**Kick-off: six-cup stovetop espresso maker**

Our retailers want a stovetop espresso maker for households that cook on induction at home and on gas at the cottage. We plan 50,000 a year. It is a premium product: finish comes first, though cost still counts.

**Use**
- One filling gives at least 270 ml, six cups of 45 ml.
- It works on gas, ceramic and induction. The induction hobs need a magnetic face at least 80 mm across.
- It is at most 240 mm tall when closed and 120 mm across the foot, and weighs at most 1.1 kg empty.
- With the brew in it, it stays upright on a 10 degree slope.
- Users look inside during brewing. The thumb of the hand on the handle opens the lid with at most 5 N, the lid stays open, and nothing spits out.
- The handle leaves 25 mm of depth for fingers over a 60 mm breadth. A 60 N sideways push leaves no lasting bend.

**Pressure**
- Fine coffee can raise the pressure to 1.5 bar. The pot must not leak or vent then, when closed by hand with about 3 N·m.
- If the way through the coffee blocks, the pot relieves itself before 4 bar, closes again and stays usable.
- The boiler takes 6 bar without lasting deformation.

**Surroundings**
- Flames lick round the foot, and the pot goes through the dishwasher. Everything that touches water or coffee must suit food contact.
- Common six-cup spares must fit: sealing rings 57 x 73 x 4 mm and filter discs 66 mm across.

**Maker**

A sheet-metal cookware shop. Its presses only form shapes that come straight off the punch, and it has no dies for closing in a neck.

**Design reasoning**

## What 270 ml and 4 bar ask for

I plan for 410 ml of water and 37 g of coffee. About 55 ml stays in the grounds and 50 ml under the dip tube, which leaves about 305 ml of brew.

The safety valve opens at 3 bar. The seal is 68 mm across, so the collector is then pushed up with 0.3 x π x 34² = 1,090 N. The full pot weighs about 1.45 kg, or 14 N on the handle.

## A wide foot under a narrow neck

The boiler is a cone, 107 mm across its rounded foot and 71 mm at the neck. It holds about 420 ml below the valve's inlet. A 94 mm magnetic disc lies under it.

The disc also carries load. At 6 bar, a clamped 1.2 mm bottom alone would see 0.75 x 0.6 x 47² / 1.2² = 690 MPa. With the 2 mm disc brazed on, the two act as 3.2 mm and see 97 MPa. The highest stress moves to the foot's rounding.

That rounding sets the sheet. At 1.0 mm it would see an estimated 210 MPa, about the yield of steel softened by brazing. Even if the stress falls only in step with the thickness, 1.2 mm brings it to 210 / 1.2 = 175 MPa, a sixth below yield when cold. But steam at 6 bar is about 165 °C hot, and there the yield is only some 155 MPa. The extra 0.2 mm costs 55 g and about 5 ml of water room.

| Choice | Alternative | Why it loses |
|---|---|---|
| Conical boiler | Straight cylinder, as wide as the neck | 71 mm across; the hobs need 80 |
| Seamless spun boiler | Drawn cone with a welded-in bottom | Puts a seam in the foot, the most stressed place |
| Screwed joint | Bayonet | Its fixed turn gives a fixed squeeze; a thread follows a worn gasket |
| Spring-loaded ball valve | Bursting disc | Does not close again |
| Steel strap handle | Plastic grip | Flames reach past the foot |
| Floor expanded into the wall | Press fit straight from the draw | Rests on two drawn diameters at once |

## One turn closes two leaks

Steam can escape outward or slip round the coffee. One gasket stops both. The boiler's round lip presses 0.5 mm into it. The funnel's rim lies in a step of that lip, 0.05 mm under the crest, and presses in almost as far. With 0.1 mm at the seat, the squeeze is 0.6 / 4 = 15%.

The rolled thread has a 3 mm pitch, three turns on the neck and 0.75 mm of overlap. Its lead angle is atan(3 / (π x 72)) = 0.8 degrees, so friction holds it. A 1 mm gap stays between the shells, so the gasket ends the turn.

A bead in the socket, 71.5 mm across inside, keeps the 73 mm gasket up when the pot is opened. The neck passes it at 71 mm; the neck's thread stays below it.

## Coffee in a bowl, off the user

Brew rises through a central tube to two 4.5 mm side outlets under a closed cap, so the jet meets the wall and not the lid. The collector holds about 335 ml up to 10 mm below the outlets.

The floor's band is drawn 77.0 mm across for a 77.6 mm bore. With 0.2 mm of error on each diameter it still drops in, with 0.1 to 0.5 mm a side. It is then expanded against the wall and welded from above. The coffee lies in a bowl that can be wiped.

## A valve that closes again

A 4 mm ball seats in a 60 degree cone on a line 3.46 mm across. At 3 bar the steam pushes with 0.3 x 9.4 = 2.8 N. The spring gives about 0.39 N/mm and is preloaded by 7.3 mm, which is also 2.8 N. A 0.5 mm length error therefore shifts the setting by only 7%. The plunger stops after 1 mm of lift, before the spring is solid.

## Thumb, lid and handle

The lid swings to 100 degrees, past its balance point, and a heel stops it there. The lid's weight and the pin's friction ask for about 21 N·mm. A tab ending 4.2 mm past the pin would take 21 / 4.2 = 5 N straight down at its very end, and about 18 N 3 mm further in. It therefore ends 11 mm past the pin: 21 / 11 = 1.9 N at the end, and 21 / 8 = 2.6 N 3 mm further in. With the lid open it clears the handle by 3.8 mm.

The handle is a half circle of 15 x 2 mm strap. The pot's axis is 82 mm from the grip, so if one end carried the full pot alone, the strap would see 14 x 82 / 10 = 115 MPa there. The collector wall is 1.2 mm thick because a sideways push twists the handle's welds. A 1.5 mm silicone sleeve covers the strap where the hand closes on it. It is pushed on from the side, and two lips close behind the strap's edge.

## Pieces and how they are made

| Piece | Material | Process | What it asks of the shape |
|---|---|---|---|
| Boiler wall | 304, 1.2 mm | Spun over a split mandrel, drilled; thread and lip rolled; polished | Round thread; hole cut after forming |
| Base | 430, 2 mm | Blanked, brazed, pressed flat | Plain disc |
| Collector wall | 304, 1.2 mm | Four draws, spout pressed in the last, pierced | Spout widens toward the mouth |
| Floor | 304, 1.0 mm | Drawn; socket rolled in 1.5 mm narrower than the band, with bead and thread; band expanded | Plain band |
| Funnel cup, riser cap, lid, skirt | 304, 0.4 to 0.7 mm | Drawn; bead or hem closed later | No undercuts in the draw |
| Sieve, filter | 304, 0.5 mm | Perforated and blanked in one stroke; filter domed | 0.8 mm holes, wider than the sheet is thick |
| Riser, dip tube | 304 tube, 12 x 0.5 mm | Cut; riser drilled | One tube size |
| Handle, tab | 304, 2 and 1.2 mm | Blanked and rolled; progressive die | One bend radius each |
| Hinge leaves | 304 | Metal injection moulded | Slides for the fixed leaf's gap and hollow back |
| Valve boss, valve body | 304; brass C260 | Turned | Lead-in for the O-ring; lip that can be rolled |
| Plunger, hinge pin | 304 | Cold headed | Small heads |
| Spring, retainer | 304; brass C260 | Coiled; stamped | Slot wider than the sheet is thick |
| Gasket | Silicone | Compression moulded | Parting at the underside's edges |
| Handle sleeve | Silicone | Compression moulded round a core | Slit through which it peels off the core |

The 7 x 1 mm EPDM O-ring and the 4 mm ball in 316 are bought. Spinning costs more per boiler than necking dies would, but it makes the neck in this shop.

## Order of assembly

1. Braze the base under the boiler and press it flat. Weld in the boss, then tap it.
2. Load the valve, roll its lip, test its opening pressure and screw it in.
3. Weld the dip tube to the funnel cup, drop in the sieve and roll the bead. Hang the funnel in the boiler.
4. Weld riser and cap to the floor. Slip the wall over, expand the band and weld it from above. Test that seam for leaks while the room behind the socket is still open, then weld the socket's end.
5. Build the lid and hinge. Weld the fixed leaf to the wall with the lid shut, then the handle. Once the welds are cold, push the sleeve on from the side.
6. Fit filter and gasket, screw the collector on and test with air.

## Against the brief

| Target | Verdict |
|---|---|
| 270 ml of brew | Met by the water budget, about 305 ml |
| Magnetic face of 80 mm | Met, 94 mm |
| 240 mm tall, 120 mm foot | Met, 214 and 107 mm |
| 1.1 kg empty | Met, 1.00 kg |
| 10 degree slope | Met; with the centre of mass about 100 mm up and at most 4 mm off the axis, atan(43 / 100) = 23 degrees |
| Lid opens with 5 N | Met over the outer 6 mm of the tab, where the thumb comes to it from the handle: an estimated 2 N straight down at its end and 4 N 6 mm further in; nearer the pin it takes more |
| Lid stays open | Met on a level hob, at 100 degrees; with its centre of mass about 37 mm in front of the pin and 4 mm above it, the lid balances at 90 - atan(4 / 37) = 84 degrees |
| No spitting | To be tested |
| Finger room of 25 mm over 60 mm | Met with the sleeve on, 26 mm at the edges of that breadth |
| 60 N sideways on the handle | To be tested |
| Tight at 1.5 bar, closed with 3 N·m | To be tested; the full 15% squeeze needs an estimated 5.6 N·m, and 2 to 4 N·m gives 8 to 12%; if that leaks, the gasket must be softer |
| No venting at 1.5 bar | Met; each valve is tested to open at 2.5 to 3.5 bar |
| Relief before 4 bar | Opens in time; its steam flow is to be tested on the strongest hob |
| Closes again | To be tested; the spring returns the ball to its cone |
| Boiler takes 6 bar | Not shown when hot; the foot sees an estimated 175 MPa, a sixth below the cold yield of steel softened by brazing but above its yield at 165 °C. A larger rounding or thicker sheet must be worked out, then tested |
| Flame, dishwasher, food contact | To be tested |
| Spares fit | Met in diameter and thickness; our gasket has a rebate for the filter, so a flat ring is squeezed harder and must be tried |
| Cost, 50,000 a year | Not costed; spinning and welding times must be worked out first |
| Premium finish | Not shown; weld marks on the polished walls must be judged on samples |

Five more points stay open. The steel handle takes heat through its welds, and its temperature must be measured. The silicone sleeve keeps the fingers off the strap at the cost of 2 mm of finger room; before release it must be tried over a large gas flame and on a pot boiled dry. The thumb still presses a bare steel tab on a lid heated by steam, which can burn it. The tab needs a silicone cover, which isn't in the model yet, and its temperature must be measured too. The floor's seam lies about 100 mm down the pot, which makes it awkward to weld and calls for a trial. Nothing switches the heat off when the water is gone; the retailers must still say whether a printed warning is enough or the pot needs a cut-out.

design.py (build123d, millimetres) builds the pieces and their assembly, and ends with product, the parts list, where each made piece names the folder of its shop programs. Its other words: bodies: what moves as one, the first standing still; joins: how the copies of a body hold; joints: a tree, each at 0 in the pose drawn; holds_by: the pair that keeps a setting, or hand, or load; stops: copies that meet at the end of a range; springs: their two ends; order: each copy with the way it comes from, and how far; show: about six seconds of the product at work; comes_out: pulls right out; yearly: how many are made in a year; spec: the ratings, loads, sizes and flows of such a product; lead: screwed in along its way.

FILE: design.py
"""Stovetop espresso maker, 6 cups, in polished stainless steel."""
from math import atan, cos, degrees, pi, radians, sin, sqrt, tan

from build123d import *


SEAM = 0.05  # play a side where one piece is set in another before it is welded or rolled in

# Boiler, from the hob up
FOOT_R, FOOT_CORNER = 55, 6  # where the cone would meet the bottom, and its rounding
BASE_R, BASE_T = 47, 2  # induction base, under the closed bottom
BOILER_T = 1.2  # keeps the foot's rounding below yield at 6 bar
SHOULDER_R, SHOULDER_Z = 40, 76
NECK_R, LIP_Z, MOUTH_R = 35.5, 97, 31.5
LIP_ROUND, LIP_STEP = 1.6, 0.45  # the round crest seals; the step inside it sinks and centres the funnel's rim

# Round rolled thread, right hand
PITCH, THREAD_DEPTH, THREAD_PLAY = 3, 1.0, 0.25
THREAD_Z, NECK_TURNS, SOCKET_TURNS = 81, 3, 3.5
FLANK_SHIFT = 0.22  # the gasket lifts the socket by this much, onto the neck's flanks

GASKET_IN, GASKET_OUT, GASKET_T = 28.5, 36.5, 4  # 40 Shore A
LIP_SQUEEZE, SEAT_SQUEEZE = 0.5, 0.1  # how far the boiler's lip and the floor press into it
CATCH_R, CATCH_DROP = 35.1, 1.3  # apex of the 45 degree bead that holds it up on its seat, under its lower face
FILTER_R, FILTER_DOME_R, FILTER_SLOPE = 33, 135, 10.5  # domed against the coffee's thrust, and clear of the bed
PLATE_T = 0.5  # sieve and filter
HOLE_D, HOLE_PITCH, FILTER_RINGS, SIEVE_RINGS = 0.8, 3.2, 7, 8

# Funnel, from its rim down; the bed takes 37 g of coffee for the 410 ml under the valve
FUNNEL_RIM_R, CUP_R, CUP_T, BED_DEPTH, FUNNEL_DEPTH = 32.5, 31, 0.4, 33.5, 46
BEAD_DEPTH, BEAD_W, SIEVE_BAND = 1, 3, 2  # the sieve sits in a plain band under the bead
TUBE_R, TUBE_T, DIP_GAP = 6, 0.5, 6  # dip tube and riser
COLLAR_H, COLLAR_LAP = 5, 3  # the drawn necks into which both tubes are pushed

# Collector, from its lower edge up
JOINT_Z, BODY_R, BODY_H, BODY_CORNER = 77, 40, 126, 2.5
BODY_T = 1.2  # bears a twist on the handle
FLOOR_T, FLOOR_RISE, SEAT_R, SEAT_CORNER = 1.0, 8, 28, 1  # the flat outside SEAT_R backs filter and gasket
BAND_PLAY = 0.3  # a side, while the floor drops in; its band is then expanded into the wall
RISER_H, OUTLET_D, OUTLET_Z, CAP_CORNER, CAP_LAP = 86, 4.5, 78, 3, 3
SPOUT_NOSE, SPOUT_BLEND, SPOUT_ROOT, SPOUT_DROOP = 3.5, 2, 24, 6
SPOUT = [(71.5, 38, 45), (76, 41.5, 45), (82, 42.8, 45), (92, 44.5, 44), (102, 46.5, 43),  # height, reach from the axis, half angle of the V
         (112, 49.5, 40), (117, 51.5, 38), (121.5, 54.5, 35), (127.5, 59.5, 30)]
HANDLE_R, HANDLE_W, HANDLE_T, HANDLE_Z = 44, 15, 2, 143.5
SLEEVE_T, SLEEVE_LIP, SLEEVE_HALF = 1.5, 0.6, 60  # round the strap, with two lips behind its edge, over this angle above and below the middle

# Lid, from the collector's rim up
LID_R, LID_EDGE_H, DOME_R, DOME_SLOPE = 40.5, 1.6, 104, 22
SKIRT_R, SKIRT_H = 37.5, 3.5
LID_T, SKIRT_T, SKIRT_HOLE_R, HEM_W, LID_GAP = 0.7, 0.5, 35.5, 2, 0.1
TAB_W, TAB_T, TAB_FRONT, TAB_KNEE, TAB_LEVER, TAB_BEND, TAB_BEND_R = 13, 1.2, 23, 8, 18.5, 32, 8  # ends 11 mm past the pin, and clear of the handle when the lid is open
TAB_CORNERS = 6, 3.5

# Hinge, about its pin
HINGE_X, HINGE_W, KNUCKLE_R, KNUCKLE_W, LEAF_SLOPE = 43, 18, 2.4, 3.8, 19
PIN_R, PIN_HEAD_R, PIN_HEAD_H, PIN_RECESS_R = 1, 1.4, 0.6, 1.7
HINGE_PLAY, LID_OPEN = 0.2, 100
LID_LEAF_L, LID_LEAF_T, WEDGE_L = 19.5, 1.1, 2.8  # the wedge backs the tab
FOOT_L, FOOT_T = 10, 1.5  # the fixed leaf's plate, hollowed to the wall
HEEL_W, HEEL_TOP, HEEL_BOTTOM = 6, 2.3, 4  # the face on which the open lid stops, under the pin

# Safety valve, outward from the underside of its hexagon
VALVE_Z, VALVE_AROUND, HEX_TURN, HEX_AF, HEX_H, NOSE_R, LIP_T = 66, 125, 30, 10, 3.5, 3.6, 0.6
VALVE_D, VALVE_PITCH, THREAD_L, CHAMFER = 8, 0.75, 7.5, 0.6  # M8 x 0.75
RING_BORE_R, RING_CORD, GLAND_R, GROOVE_W = 3.5, 1, 4.3, 1.3  # O-ring 7 x 1, squeezed 20%
LEAD_IN, LEAD_ANGLE, LAND_R = 0.9, 20, 4.2  # the body's land keeps the ring beyond the boss's lead-in
BOSS_R, BOSS_PROUD, BOSS_CHAMFER = 5.5, 0.5, 0.2
BORE_R, DRILL_POINT, INLET_R, BALL_R, LIFT = 2.5, 140, 1.5, 2, 1
SEAT_DEPTH, SEAT_ANGLE, SEAT_MOUTH_R = 8.3, 60, 2  # the cone seat leads the ball home
RECESS_R, RETAINER_D, RETAINER_T, VENT_L, VENT_W = 3, 5.9, 0.5, 4.6, 1.8
PLUNGER_R, PLUNGER_H, STEM_R, TAIL_R = 2, 1.4, 1.2, 0.7
DIMPLE_R, DIMPLE_ANGLE = 1.4, 120  # centres the ball under the plunger
SPRING_WIRE, SPRING_COILS, SPRING_FREE = 0.35, 7, 14.8  # 2.8 N on the 3.5 mm sealing line opens at 3 bar

# Sizes that follow
SOCKET_R = NECK_R + THREAD_DEPTH + THREAD_PLAY
BAND_R = BODY_R - BODY_T - FLOOR_T  # inside the floor's band, once it is expanded tight against the wall
SIEVE_R = CUP_R - CUP_T - SEAM
FUNNEL_Z = LIP_Z - LIP_STEP
GASKET_Z = LIP_Z - LIP_SQUEEZE
SEAT_H = GASKET_Z + GASKET_T - SEAT_SQUEEZE - JOINT_Z
CATCH_H = GASKET_Z - CATCH_DROP - JOINT_Z
COLLAR_TOP = SEAT_H + FLOOR_RISE + COLLAR_H
RISER_Z = JOINT_Z + COLLAR_TOP - COLLAR_LAP
CAP_Z = RISER_Z + RISER_H - sqrt(CAP_CORNER**2 - (CAP_CORNER - SEAM) ** 2)
LID_Z = JOINT_Z + BODY_H + LID_GAP
DIP_Z = BASE_T + BOILER_T + DIP_GAP
DIP_L = FUNNEL_Z - FUNNEL_DEPTH - COLLAR_H + COLLAR_LAP - DIP_Z
HANDLE_X = sqrt(BODY_R**2 - (HANDLE_W / 2) ** 2)
HEM_R = LID_T + SKIRT_T / 2
DOME_APEX = LID_EDGE_H + LID_R * tan(radians(DOME_SLOPE))
DOME_CENTRE = LID_Z + DOME_APEX - DOME_R / cos(radians(DOME_SLOPE))
EYE_R = PIN_R + HINGE_PLAY / 2
PIN_GRIP = HINGE_W - 2 * PIN_HEAD_H
HINGE_Z = DOME_CENTRE + (DOME_R + LID_LEAF_T - KNUCKLE_R - HINGE_X * sin(radians(LEAF_SLOPE))) / cos(radians(LEAF_SLOPE))
HINGE = Pos(HINGE_X, 0, HINGE_Z)
LEAF = HINGE * Rot(0, LEAF_SLOPE, 0)
LID_LEAF_W = HINGE_W - 2 * (KNUCKLE_W + HINGE_PLAY)
STAND_OFF = HINGE_X - BODY_R
STOP_X = FOOT_T - STAND_OFF
TAPER = (FOOT_R - SHOULDER_R) / (SHOULDER_Z - BASE_T)
PORT = Rot(0, 0, VALVE_AROUND) * Pos(FOOT_R - TAPER * (VALVE_Z - BASE_T), 0, VALVE_Z) * Rot(0, 90 - degrees(atan(TAPER)), 0)
VALVE = PORT * Pos(0, 0, BOSS_PROUD) * Rot(0, 0, HEX_TURN)
GLAND_L = LEAD_IN + GROOVE_W
GLAND_MOUTH_R = GLAND_R + LEAD_IN * tan(radians(LEAD_ANGLE))
SHANK_L = GLAND_L + THREAD_L
NOSE_Z = HEX_H + RETAINER_T + LIP_T
SEAT_APEX = -SEAT_DEPTH - INLET_R / tan(radians(SEAT_ANGLE / 2))
SEAT_TOP = SEAT_APEX + SEAT_MOUTH_R / tan(radians(SEAT_ANGLE / 2))
BORE_Z = SEAT_TOP + (BORE_R - SEAT_MOUTH_R) / tan(radians(DRILL_POINT / 2))
BALL_Z = SEAT_APEX + BALL_R / sin(radians(SEAT_ANGLE / 2))
DIMPLE_Z = BALL_Z + BALL_R / sin(radians(DIMPLE_ANGLE / 2))
PLUNGER_Z = DIMPLE_Z - DIMPLE_R / tan(radians(DIMPLE_ANGLE / 2))
SPRING_Z = PLUNGER_Z + PLUNGER_H
SPRING_L = HEX_H - SPRING_Z

# Walls of the drawn pieces, as (r, z, corner radius); a dome is a corner on the axis
BOILER = [(0, BASE_T), (FOOT_R, BASE_T, FOOT_CORNER), (SHOULDER_R, SHOULDER_Z, 2.5), (NECK_R, SHOULDER_Z, 2), (NECK_R, LIP_Z, LIP_ROUND),
          (FUNNEL_RIM_R + 0.8, LIP_Z, LIP_ROUND), (FUNNEL_RIM_R + 0.2, FUNNEL_Z, 0.5), (MOUTH_R, FUNNEL_Z)]
FLOOR = [(TUBE_R, COLLAR_TOP), (TUBE_R, SEAT_H + FLOOR_RISE, 2.5), (SEAT_R, SEAT_H, 4), (BAND_R, SEAT_H, SEAT_CORNER)]
SOCKET = [(BAND_R, CATCH_H + BAND_R - CATCH_R, 1), (CATCH_R, CATCH_H, 1.6), (SOCKET_R, CATCH_H - SOCKET_R + CATCH_R, 1), (SOCKET_R, BODY_T)]
FILTER = [(-SEAT_R, 0), (0, -SEAT_R * tan(radians(FILTER_SLOPE)), FILTER_DOME_R), (SEAT_R, 0, 2), (FILTER_R, 0)]
FUNNEL = [(TUBE_R + CUP_T, -FUNNEL_DEPTH - COLLAR_H), (TUBE_R + CUP_T, -FUNNEL_DEPTH, 2), (CUP_R, -BED_DEPTH - SIEVE_BAND, 2), (CUP_R, 0, MOUTH_R - CUP_R), (FUNNEL_RIM_R, 0)]
FUNNEL_BEAD = [(CUP_R - SEAM, -BED_DEPTH - SIEVE_BAND, 2), (CUP_R - SEAM, -BED_DEPTH, 1), (CUP_R - BEAD_DEPTH, BEAD_W / 2 - BED_DEPTH, 0.8), (CUP_R, BEAD_W - BED_DEPTH, 1)]
LID = [(-LID_R, LID_EDGE_H), (0, DOME_APEX, DOME_R), (LID_R, LID_EDGE_H, HEM_R), (LID_R, 0, HEM_R), (LID_R - HEM_W, 0)]
SKIRT = [(0, -SKIRT_H), (SKIRT_R, -SKIRT_H, 1.6), (SKIRT_R, LID_T, 1), (LID_R - HEM_R, LID_T)]
CAP = [(0, CAP_CORNER), (TUBE_R + SEAM, CAP_CORNER, CAP_CORNER), (TUBE_R + SEAM, -CAP_LAP)]

# Half outline of the plunger: dimple on the ball, head, spring seat, stem, stop shoulder, tail
PLUNGER = [(0, DIMPLE_Z), (DIMPLE_R, PLUNGER_Z), (PLUNGER_R, PLUNGER_Z), (PLUNGER_R, SPRING_Z), (STEM_R, SPRING_Z),
           (STEM_R, HEX_H - LIFT), (TAIL_R, HEX_H - LIFT), (TAIL_R, NOSE_Z), (0, NOSE_Z)]

UP = (Align.CENTER, Align.CENTER, Align.MIN)
DOWN = (Align.CENTER, Align.CENTER, Align.MAX)


def sheet(path, t):
    """Section of bent sheet: one face runs along the path, the other t to its left."""
    points = [Vector(p[:2]) for p in path]
    ways = [(b - a).normalized() for a, b in zip(points, points[1:])]
    with BuildSketch() as section:
        with BuildLine():
            for depth in (0, t):
                left = [way.rotate(Axis.Z, 90) * depth for way in ways]
                here = points[0] + left[0]
                for i, (_, _, radius) in enumerate(path[1:-1], 1):
                    setback = radius * tan(radians(ways[i - 1].get_angle(ways[i]) / 2))
                    straight = Line(here, points[i] - ways[i - 1] * setback + left[i - 1])
                    here = points[i] + ways[i] * setback + left[i]
                    TangentArc(straight @ 1, here, tangent=ways[i - 1])
                Line(here, points[-1] + left[-1])
            for end in (0, -1):
                Line(points[end], points[end] + left[end])
        make_face()
    return section.sketch


def shell(path, t):
    """Round sheet piece with that section."""
    with BuildPart() as part:
        with BuildSketch(Plane.XZ):
            add(sheet(path, t))
            split(bisect_by=Plane.YZ)
        revolve(axis=Axis.Z)
    return part.part


def turned(*outline):
    """Solid about z with that half outline."""
    with BuildPart() as part:
        with BuildSketch(Plane.XZ):
            Polygon(*outline, align=None)
        revolve(axis=Axis.Z)
    return part.part


def roll_thread(wall, r, t, z, turns, way):
    """The wall between r and r + t with a round thread from z up, rolled outward (way 1) or inward (-1)."""
    with BuildPart() as plain:
        add(wall)
        with Locations((0, 0, z)):
            Cylinder(r + 2 * t, turns * PITCH, align=UP, mode=Mode.SUBTRACT)
    faces = plain.faces() - plain.faces().filter_by(Plane.XY).filter_by_position(Axis.Z, z - 0.1, z + turns * PITCH + 0.1)
    for radius in (r, r + t):
        with BuildPart() as thread:
            for turn in (step / 8 for step in range(round(8 * turns) + 1)):
                wave = THREAD_DEPTH / 2 * sin(pi * min(turn, turns - turn, 0.5)) ** 2  # runs out over half a turn
                with BuildSketch(Plane.XY.offset(z + turn * PITCH)):
                    with Locations(Vector(wave, 0).rotate(Axis.Z, 360 * turn)):
                        Circle(radius + way * wave)
            loft()
        faces += thread.faces().filter_by(GeomType.BSPLINE)
    return Solid(Shell(faces))


def perforations(rings):
    """Centres of the holes in sieve and filter."""
    return [(0, 0)] + [(place.position.X, place.position.Y) for n in range(1, rings + 1) for place in PolarLocations(n * HOLE_PITCH, 6 * n)]


def make_base():
    with BuildPart() as base:
        Cylinder(BASE_R, BASE_T, align=UP)
    return base.part


def make_boiler_wall():
    with BuildPart() as wall:
        add(shell(BOILER, BOILER_T))
        with Locations(PORT):
            Cylinder(BOSS_R + SEAM, 4 * BOILER_T, mode=Mode.SUBTRACT)
    return roll_thread(wall.part, NECK_R - BOILER_T, BOILER_T, THREAD_Z, NECK_TURNS, 1)


def make_funnel_cup():
    return shell(FUNNEL[:2] + FUNNEL_BEAD + FUNNEL[3:], CUP_T)


def make_dip_tube():
    with BuildPart() as tube:
        Cylinder(TUBE_R, DIP_L, align=UP)
        Hole(TUBE_R - TUBE_T)
    return tube.part


def make_sieve():
    holes = perforations(SIEVE_RINGS)
    with BuildPart() as sieve:
        Cylinder(SIEVE_R, PLATE_T, align=DOWN)
        with Locations(holes):
            Hole(HOLE_D / 2)
    return sieve.part


def make_filter():
    holes = perforations(FILTER_RINGS)
    with BuildPart() as plate:
        add(shell(FILTER, PLATE_T))
        with Locations(holes):
            Hole(HOLE_D / 2)
    return plate.part


def make_gasket():
    with BuildPart() as gasket:
        Cylinder(GASKET_OUT, GASKET_T, align=UP)
        fillet(gasket.edges().sort_by(Axis.Z)[-1], 0.5)
        Hole(GASKET_IN)
        with Locations((0, 0, GASKET_T)):  # rebate for the filter's flange
            Cylinder(FILTER_R + 0.3, PLATE_T + SEAT_SQUEEZE, align=DOWN, mode=Mode.SUBTRACT)
    return gasket.part


def make_floor():
    return roll_thread(shell(FLOOR + SOCKET, FLOOR_T), SOCKET_R, FLOOR_T, THREAD_Z - JOINT_Z + FLANK_SHIFT, SOCKET_TURNS, -1)


def make_riser():
    with BuildPart() as riser:
        Cylinder(TUBE_R, RISER_H, align=UP)
        Hole(TUBE_R - TUBE_T)
        with Locations((0, 0, OUTLET_Z)):
            Cylinder(OUTLET_D / 2, 3 * TUBE_R, rotation=(90, 0, 0), mode=Mode.SUBTRACT)
    return riser.part


def make_riser_cap():
    return shell(CAP, TUBE_T)


def collector_form(inset):
    """The collector as a solid, inset from its outside, with the spout running past the rim."""
    with BuildPart() as form:
        for z, reach, half in SPOUT:
            apex = reach - SPOUT_NOSE + (SPOUT_NOSE - inset) / sin(radians(half))
            back = BODY_R - 7
            side = (apex - back) * tan(radians(half))
            with BuildSketch(Plane.XY.offset(z)) as vee:
                Polygon((-apex, 0), (-back, -side), (-back, side), align=None)
                fillet(vee.vertices().sort_by(Axis.X)[0], SPOUT_NOSE - inset)
        loft()
        with Locations((0, 0, inset)):
            Cylinder(BODY_R - inset, SPOUT[-1][0] - inset, align=UP)
        creases = form.edges().filter_by(GeomType.BSPLINE).filter_by(lambda e: all(abs(Vector((e @ u).X, (e @ u).Y).length - BODY_R + inset) < 0.01 for u in (0, 0.5, 1)))
        fillet(creases, SPOUT_BLEND + inset)
        fillet(form.edges().sort_by(Axis.Z)[0], BODY_CORNER - inset)
    return form.part


def make_collector_wall():
    outside, inside = collector_form(0), collector_form(BODY_T)
    with BuildPart() as wall:
        add(outside)
        add(inside, mode=Mode.SUBTRACT)
        Hole(SOCKET_R)
        with BuildSketch(Plane.XZ):  # the rim, which droops toward the spout's tip
            with BuildLine():
                droop = TangentArc((-SPOUT_ROOT, BODY_H), (-SPOUT[-1][1], BODY_H - SPOUT_DROOP), tangent=(-1, 0))
                Polyline(droop @ 0, (2 * BODY_R, BODY_H), (0, 2 * BODY_H), (-2 * BODY_R, BODY_H), droop @ 1)
            make_face()
        extrude(amount=2 * BODY_R, both=True, mode=Mode.SUBTRACT)
    return wall.part


def make_handle():
    with BuildPart() as handle:
        with BuildSketch(Plane.XZ):
            Circle(HANDLE_R)
            Circle(HANDLE_R - HANDLE_T, mode=Mode.SUBTRACT)
        extrude(amount=HANDLE_W / 2, both=True)
        fillet(handle.edges().filter_by(GeomType.CIRCLE), 0.4)
        split(bisect_by=Plane.YZ)
        with Locations((-HANDLE_X, 0, 0)):  # the ends are hollowed to the wall
            Cylinder(BODY_R, 3 * HANDLE_R, mode=Mode.SUBTRACT)
    return handle.part


def make_handle_sleeve():
    end = Vector(3 * HANDLE_R, 0).rotate(Axis.Z, SLEEVE_HALF)
    with BuildPart() as sleeve:
        with BuildSketch(Plane.XZ):
            Circle(HANDLE_R + SLEEVE_T)
            Circle(HANDLE_R - HANDLE_T - SLEEVE_T, mode=Mode.SUBTRACT)
            Polygon((0, 0), (end.X, end.Y), (-end.X, end.Y), (-end.X, -end.Y), (end.X, -end.Y), align=None, mode=Mode.SUBTRACT)
        extrude(amount=HANDLE_W / 2 + SLEEVE_T, both=True)
        fillet(sleeve.edges().filter_by(GeomType.CIRCLE), 1)
        with BuildSketch(Plane.XZ):  # room for the strap
            Circle(HANDLE_R)
            Circle(HANDLE_R - HANDLE_T, mode=Mode.SUBTRACT)
        extrude(amount=HANDLE_W / 2, both=True, mode=Mode.SUBTRACT)
        with BuildSketch(Plane.XZ):  # the slit between the lips
            Circle(HANDLE_R - SLEEVE_LIP)
            Circle(HANDLE_R - HANDLE_T + SLEEVE_LIP, mode=Mode.SUBTRACT)
        extrude(amount=-HANDLE_W, mode=Mode.SUBTRACT)
    return sleeve.part


def make_lid():
    return shell(LID, -LID_T)


def make_lid_skirt():
    with BuildPart() as skirt:
        add(shell(SKIRT, SKIRT_T))
        Hole(SKIRT_HOLE_R)
    return skirt.part


def make_thumb_tab():
    tip = Vector(TAB_LEVER, 0).rotate(Axis.Z, TAB_BEND)
    with BuildPart() as tab:
        with BuildSketch(Plane.XZ):
            add(sheet([(TAB_KNEE - TAB_FRONT, 0), (0, 0, TAB_BEND_R + TAB_T), (tip.X, tip.Y)], TAB_T))
        extrude(amount=TAB_W / 2, both=True)
        for end, radius in zip((0, -1), TAB_CORNERS):
            fillet(tab.faces().sort_by(Axis.X)[end].edges().sort_by(SortBy.LENGTH)[:2], radius)
    return tab.part

def make_lid_leaf():
    dome = (LEAF.inverse() * Pos(0, 0, DOME_CENTRE)).position
    front, edge = ((x, dome.Z + sqrt(DOME_R**2 - (x - dome.X) ** 2)) for x in (-LID_LEAF_L, LID_R - HINGE_X))
    wedge = Vector(-TAB_KNEE, KNUCKLE_R) + Vector(WEDGE_L, 0).rotate(Axis.Z, TAB_BEND)
    with BuildPart() as leaf:
        with BuildSketch(Plane.XZ):
            with BuildLine():
                RadiusArc(front, edge, DOME_R)
                Polyline(edge, (-1.5, -1.2), (0.5, KNUCKLE_R - 0.2), wedge)
                FilletPolyline(wedge, (-TAB_KNEE, KNUCKLE_R), (-LID_LEAF_L, KNUCKLE_R), radius=TAB_BEND_R + TAB_T)
                Line((-LID_LEAF_L, KNUCKLE_R), front)
            make_face()
            Circle(KNUCKLE_R)
        extrude(amount=LID_LEAF_W / 2, both=True)
        with BuildSketch(Plane.XZ):  # the heel, as it stands when the lid is open
            heel = [(STOP_X, -HEEL_TOP), (STOP_X, -HEEL_BOTTOM), (STOP_X + 1.2, -HEEL_BOTTOM), (1.7, -1.6), (-1.9, -0.4)]
            Polygon(*heel, align=None, rotation=LEAF_SLOPE + LID_OPEN)
        extrude(amount=HEEL_W / 2, both=True)
        Cylinder(EYE_R, HINGE_W, rotation=(90, 0, 0), mode=Mode.SUBTRACT)
    return leaf.part


def make_fixed_leaf():
    with BuildPart() as leaf:
        with Locations((STOP_X, 0, -HEEL_TOP)):  # the foot, whose flat middle is the lid's stop
            Box(STAND_OFF, HINGE_W, FOOT_L - HEEL_TOP, align=(Align.MAX, Align.CENTER, Align.MAX))
        with Locations((-HINGE_X, 0, 0)):
            Cylinder(BODY_R + FOOT_T + 0.1, 3 * FOOT_L, mode=Mode.INTERSECT)
        with BuildSketch(Plane.XZ.offset(HINGE_W / 2)):  # a cheek and its knuckle
            Polygon((STOP_X - STAND_OFF, -0.6), (STOP_X - STAND_OFF, -HEEL_BOTTOM), (0, -2.2), (-1.3, 1.5), align=None)
            Circle(KNUCKLE_R)
        mirror(extrude(amount=-KNUCKLE_W), Plane.XZ)
        with Locations((-HINGE_X, 0, 0)):
            Cylinder(BODY_R, 3 * FOOT_L, mode=Mode.SUBTRACT)
        with Locations(Plane.XZ.offset(HINGE_W / 2), Plane.ZX.offset(HINGE_W / 2)):
            CounterBoreHole(EYE_R, PIN_RECESS_R, PIN_HEAD_H, KNUCKLE_W)
    return leaf.part


def make_hinge_pin():
    with BuildPart() as pin:
        with Locations((0, 0, PIN_GRIP / 2)):
            Cylinder(PIN_HEAD_R, PIN_HEAD_H, align=UP)
        fillet(pin.edges().sort_by(Axis.Z)[-1], 0.3)
        mirror(about=Plane.XY)
        Cylinder(PIN_R, PIN_GRIP)
        with Locations((0, 0, HINGE_W / 2)):  # the peening punch's dimple
            Cone(0, 0.5, 0.4, align=DOWN, mode=Mode.SUBTRACT)
    return pin.part

def make_valve_body():
    with BuildPart() as body:
        with BuildSketch():
            RegularPolygon(HEX_AF / 2, 6, major_radius=False)
        extrude(amount=HEX_H)
        add(turned((0, 0), (HEX_AF / 2 + 1, 0), (HEX_AF / 2 + 1, HEX_H - CHAMFER), (HEX_AF / 2, HEX_H), (0, HEX_H)), mode=Mode.INTERSECT)
        Cylinder(NOSE_R, NOSE_Z, align=UP)
        fillet(body.edges().sort_by(Axis.Z)[-1], LIP_T - 0.1)
        Cylinder(VALVE_D / 2, SHANK_L, align=DOWN)
        chamfer(body.edges().sort_by(Axis.Z)[0], CHAMFER)
        Cylinder(VALVE_D, GLAND_L, align=DOWN, mode=Mode.SUBTRACT)
        Cylinder(RING_BORE_R, GLAND_L, align=DOWN)
        Cylinder(LAND_R, LEAD_IN, align=DOWN)
        Hole(INLET_R)
        add(turned((0, SEAT_APEX), (SEAT_MOUTH_R, SEAT_TOP), (BORE_R, BORE_Z), (BORE_R, NOSE_Z), (0, NOSE_Z)), mode=Mode.SUBTRACT)
        with Locations((0, 0, HEX_H)):
            Cylinder(RECESS_R, RETAINER_T, align=UP, mode=Mode.SUBTRACT)
    return body.part


def make_plunger():
    return turned(*PLUNGER)


def make_valve_spring():
    with BuildPart() as spring:
        Cylinder(PLUNGER_R, SPRING_L, align=UP)
        Hole(PLUNGER_R - SPRING_WIRE)
    return spring.part


def make_retainer():
    with BuildPart() as retainer:
        with BuildSketch():
            Circle(RETAINER_D / 2)
            SlotOverall(VENT_L, VENT_W, mode=Mode.SUBTRACT)
        extrude(amount=RETAINER_T)
    return retainer.part


def make_valve_boss():
    with BuildPart() as boss:
        Cylinder(BOSS_R, SHANK_L, align=DOWN)
        chamfer(boss.edges().sort_by(Axis.Z)[-1], BOSS_CHAMFER)
        Hole(VALVE_D / 2)
        Cylinder(GLAND_R, GLAND_L, align=DOWN, mode=Mode.SUBTRACT)
        Cone(GLAND_R, GLAND_MOUTH_R, LEAD_IN, align=DOWN, mode=Mode.SUBTRACT)
    return boss.part


def make_valve_ring():
    with BuildPart() as ring:
        Torus(RING_BORE_R + RING_CORD / 2, RING_CORD / 2)
    return ring.part


def make_valve_ball():
    with BuildPart() as ball:
        Sphere(BALL_R)
    return ball.part


if __name__ == "__main__":
    assembly = Compound(children=[
        Location() * make_base(),  # Base-1
        Location() * make_boiler_wall(),  # Boiler wall-1
        VALVE * make_valve_boss(),  # Valve boss-1
        VALVE * Pos(0, 0, -LEAD_IN - RING_CORD / 2) * make_valve_ring(),  # Valve ring-1
        VALVE * make_valve_body(),  # Valve body-1
        VALVE * Pos(0, 0, BALL_Z) * make_valve_ball(),  # Valve ball-1
        VALVE * make_plunger(),  # Plunger-1
        VALVE * Pos(0, 0, SPRING_Z) * make_valve_spring(),  # Valve spring-1
        VALVE * Pos(0, 0, HEX_H) * make_retainer(),  # Retainer-1
        Pos(0, 0, FUNNEL_Z) * make_funnel_cup(),  # Funnel cup-1
        Pos(0, 0, DIP_Z) * make_dip_tube(),  # Dip tube-1
        Pos(0, 0, FUNNEL_Z - BED_DEPTH - 0.3) * make_sieve(),  # Sieve-1
        Pos(0, 0, GASKET_Z) * make_gasket(),  # Gasket-1
        Pos(0, 0, JOINT_Z + SEAT_H - PLATE_T) * make_filter(),  # Filter-1
        Pos(0, 0, JOINT_Z) * make_floor(),  # Floor-1
        Pos(0, 0, RISER_Z) * make_riser(),  # Riser-1
        Pos(0, 0, CAP_Z) * make_riser_cap(),  # Riser cap-1
        Pos(0, 0, JOINT_Z) * make_collector_wall(),  # Collector wall-1
        Pos(HANDLE_X, 0, HANDLE_Z) * make_handle(),  # Handle-1
        Pos(HANDLE_X, 0, HANDLE_Z) * make_handle_sleeve(),  # Handle sleeve-1
        HINGE * make_fixed_leaf(),  # Fixed leaf-1
        HINGE * Rot(90, 0, 0) * make_hinge_pin(),  # Hinge pin-1
        Pos(0, 0, LID_Z) * make_lid(),  # Lid-1
        Pos(0, 0, LID_Z) * make_lid_skirt(),  # Lid skirt-1
        LEAF * make_lid_leaf(),  # Lid leaf-1
        LEAF * Pos(-TAB_KNEE, 0, KNUCKLE_R) * make_thumb_tab(),  # Thumb tab-1
    ])


def on_valve(z, x=0):
    return tuple((VALVE * Pos(x, 0, z)).position)


def made(name, material="stainless steel 304", finish="polished stainless steel", **more):
    return {name: {"folder": name.lower().replace(" ", "_"), "material": material, "finish": finish, **more}}


OUT = tuple(Plane(VALVE).z_dir)
IN = tuple(-Plane(VALVE).z_dir)
ABOVE, BELOW = (0, 0, 1), (0, 0, -1)
SATIN = "stainless steel"
VALVE_THREAD = {"d": VALVE_D, "pitch": VALVE_PITCH, "from": [0, 0, -GLAND_L], "to": [0, 0, -SHANK_L]}

product = {
    "name": "Stovetop espresso maker",
    "yearly": 50000,
    "pieces": {
        **made("Base", "stainless steel 430"),
        **made("Boiler wall"),
        **made("Valve boss", finish=SATIN, threads=[{"male": False, **VALVE_THREAD}]),
        "Valve ring": {"bought": "ORING 7x1", "material": "rubber EPDM"},
        **made("Valve body", "brass C260", "brass", set=True, threads=[{"male": True, **VALVE_THREAD}]),
        "Valve ball": {"bought": "BALL 4", "material": "stainless steel 316"},
        **made("Plunger", finish=SATIN),
        **made("Valve spring", finish=SATIN),
        **made("Retainer", "brass C260", "brass"),
        **made("Funnel cup", set=True),
        **made("Dip tube", finish=SATIN),
        **made("Sieve", finish=SATIN),
        **made("Gasket", "silicone", "white plastic"),
        **made("Filter"),
        **made("Floor", finish=SATIN, set=True),
        **made("Riser", finish=SATIN),
        **made("Riser cap", finish=SATIN),
        **made("Collector wall"),
        **made("Handle"),
        **made("Handle sleeve", "silicone", "white plastic"),
        **made("Fixed leaf"),
        **made("Hinge pin", set=True),
        **made("Lid", set=True),
        **made("Lid skirt"),
        **made("Lid leaf"),
        **made("Thumb tab"),
    },
    "bodies": {
        "boiler": ["Base-1", "Boiler wall-1"],
        "collector": ["Collector wall-1", "Floor-1", "Riser-1", "Riser cap-1", "Filter-1", "Gasket-1", "Handle-1", "Handle sleeve-1", "Fixed leaf-1", "Hinge pin-1"],
        "lid": ["Lid-1", "Lid skirt-1", "Lid leaf-1", "Thumb tab-1"],
        "plunger": ["Plunger-1", "Valve ball-1"],  # only the spring keeps these two together
    },
    "joins": [
        ["Base-1", "Boiler wall-1", "braze"],  # over its whole face, outside the closed bottom; pressed flat afterwards
        ["Valve boss-1", "Boiler wall-1", "weld"],  # laser, all round
        ["Valve body-1", "Retainer-1", "stake"],  # the lip is rolled over it
        ["Dip tube-1", "Funnel cup-1", "weld"],  # pushed into the collar; laser, all round the lap
        ["Funnel cup-1", "Sieve-1", "crimp"],  # a bead is rolled in over it
        ["Funnel cup-1", "Boiler wall-1", "rests"],  # the gasket holds it down, and it lifts out once the collector is off
        ["Riser-1", "Floor-1", "weld"],  # pushed into the collar; laser, all round its edge
        ["Riser cap-1", "Riser-1", "weld"],  # laser
        ["Floor-1", "Collector wall-1", "weld"],  # laser, all round twice: from above at the expanded band, which seals the coffee off, and, once that seam is leak tested, where the socket stands on the turned-in edge
        ["Gasket-1", "Floor-1", "snap"],  # behind the socket's ring bead; it is picked out with the filter for cleaning
        ["Handle-1", "Collector wall-1", "weld"],  # TIG, both ends
        ["Handle sleeve-1", "Handle-1", "snap"],  # pushed on from the side until its lips close behind the strap's edge
        ["Fixed leaf-1", "Collector wall-1", "weld"],  # laser, round the foot, with the lid lying shut, which sets the hinge's height
        ["Hinge pin-1", "Fixed leaf-1", "stake"],  # peened, it is captive but free to turn in both leaves
        ["Lid-1", "Lid skirt-1", "crimp"],  # the lid's edge is hemmed over the skirt's flange
        ["Lid leaf-1", "Lid-1", "weld"],  # laser, along both sides
        ["Thumb tab-1", "Lid leaf-1", "weld"],  # laser, along both sides, so that lid, leaf and tab bear the stop as one
    ],
    "joints": [
        {"name": "unscrew", "type": "screw", "on": "boiler", "moves": "collector", "at": [0, 0, JOINT_Z], "axis": ABOVE, "pitch": PITCH,
         "range": [0, 360 * NECK_TURNS], "comes_out": True, "holds_by": ["Gasket-1", "Boiler wall-1"]},
        {"name": "lid", "type": "hinge", "on": "collector", "moves": "lid", "at": [HINGE_X, 0, HINGE_Z], "axis": [0, 1, 0], "range": [0, LID_OPEN], "holds_by": "hand"},
        {"name": "valve", "type": "slide", "on": "boiler", "moves": "plunger", "at": on_valve(0), "axis": OUT, "range": [0, LIFT], "holds_by": "load"},
    ],
    "stops": [
        {"joint": "lid", "at": 0, "between": ["Lid-1", "Collector wall-1"]},
        {"joint": "lid", "at": LID_OPEN, "between": ["Lid leaf-1", "Fixed leaf-1"]},
        {"joint": "valve", "at": 0, "between": ["Valve ball-1", "Valve body-1"]},
        {"joint": "valve", "at": LIFT, "between": ["Plunger-1", "Retainer-1"]},
    ],
    "springs": [{"copy": "Valve spring-1", "from": ["plunger", on_valve(SPRING_Z)], "to": ["boiler", on_valve(HEX_H)]}],
    "order": [
        {"put": ["Base-1"]},
        {"put": ["Boiler wall-1"], "from": ABOVE, "travel": 20},
        {"put": ["Valve boss-1"], "from": OUT, "travel": 15},
        {"group": "valve", "steps": [
            {"put": ["Valve body-1"]},
            {"put": ["Valve ball-1"], "from": OUT, "travel": 15},
            {"put": ["Plunger-1"], "from": OUT, "travel": 15},
            {"put": ["Valve spring-1"], "from": OUT, "travel": 15},
            {"put": ["Retainer-1"], "from": OUT, "travel": 10},
            {"put": ["Valve ring-1"], "from": IN, "travel": 15}]},
        {"put": ["@valve"], "from": OUT, "travel": 20},  # tested to open at 2.5 to 3.5 bar, then screwed in until its hexagon seats on the boss
        {"group": "funnel", "steps": [
            {"put": ["Funnel cup-1"]},
            {"put": ["Dip tube-1"], "from": BELOW, "travel": 15},
            {"put": ["Sieve-1"], "from": ABOVE, "travel": 45}]},
        {"put": ["@funnel"], "from": ABOVE, "travel": 95},
        {"group": "collector", "steps": [
            {"put": ["Floor-1"]},
            {"put": ["Riser-1"], "from": ABOVE, "travel": 15},
            {"put": ["Riser cap-1"], "from": ABOVE, "travel": 15},
            {"put": ["Collector wall-1"], "from": BELOW, "travel": 130},  # it slips over the floor, whose band is then expanded and welded
            {"group": "lid", "steps": [
                {"put": ["Lid-1"]},
                {"put": ["Lid skirt-1"], "from": BELOW, "travel": 15},
                {"put": ["Lid leaf-1"], "from": [1, 0, 1], "travel": 15},
                {"put": ["Thumb tab-1"], "from": ABOVE, "travel": 15},
                {"put": ["Fixed leaf-1"], "from": BELOW, "travel": 15},
                {"put": ["Hinge pin-1"], "from": [0, 1, 0], "travel": 20}]},
            {"put": ["@lid"], "from": ABOVE, "travel": 25},
            {"put": ["Handle-1"], "from": [1, 0, 0], "travel": 20},
            {"put": ["Handle sleeve-1"], "from": [0, -1, 0], "travel": 20},
            {"put": ["Filter-1"], "from": BELOW, "travel": 30},
            {"put": ["Gasket-1"], "from": BELOW, "travel": 30}]},
        {"put": ["@collector"], "path": [[0, 0, PITCH * NECK_TURNS], [0, 0, 20]], "lead": PITCH, "at": [0, 0, JOINT_Z]},
    ],
    "show": [
        {"move": {"unscrew": 360 * NECK_TURNS / 2}, "seconds": 1.2},
        {"move": {"unscrew": 0}, "seconds": 1.5},
        {"move": {"valve": LIFT}, "seconds": 0.3},
        {"move": {"valve": 0}, "seconds": 0.3},
        {"move": {"lid": LID_OPEN}, "seconds": 1.5},
        {"move": {"lid": 0}, "seconds": 1.2},
    ],
    "spec": {
        "size": [139, 107, 214], "grams": 1000,
        "loads": [{"in": "Boiler wall-1", "bar": 3.5}, {"on": "Handle-1", "newtons": 15, "way": ABOVE},
                  {"on": "Handle-1", "newtons": 60, "way": [0, 1, 0], "at": [HANDLE_X + HANDLE_R, 0, HANDLE_Z]}],
        "flows": [
            {"of": "hot water", "bar": 1.5, "in": [0, 0, DIP_Z + 2], "out": [0, 1 - TUBE_R, RISER_Z + OUTLET_Z], "bore": HOLE_D},
            {"of": "steam", "bar": 3, "in": on_valve(0.3 - SHANK_L), "out": on_valve(HEX_H - LIFT / 2, (TAIL_R + VENT_L / 2) / 2), "open": {"valve": LIFT}, "shut": {"valve": 0}, "bore": BORE_R - PLUNGER_R},
        ],
    },
}
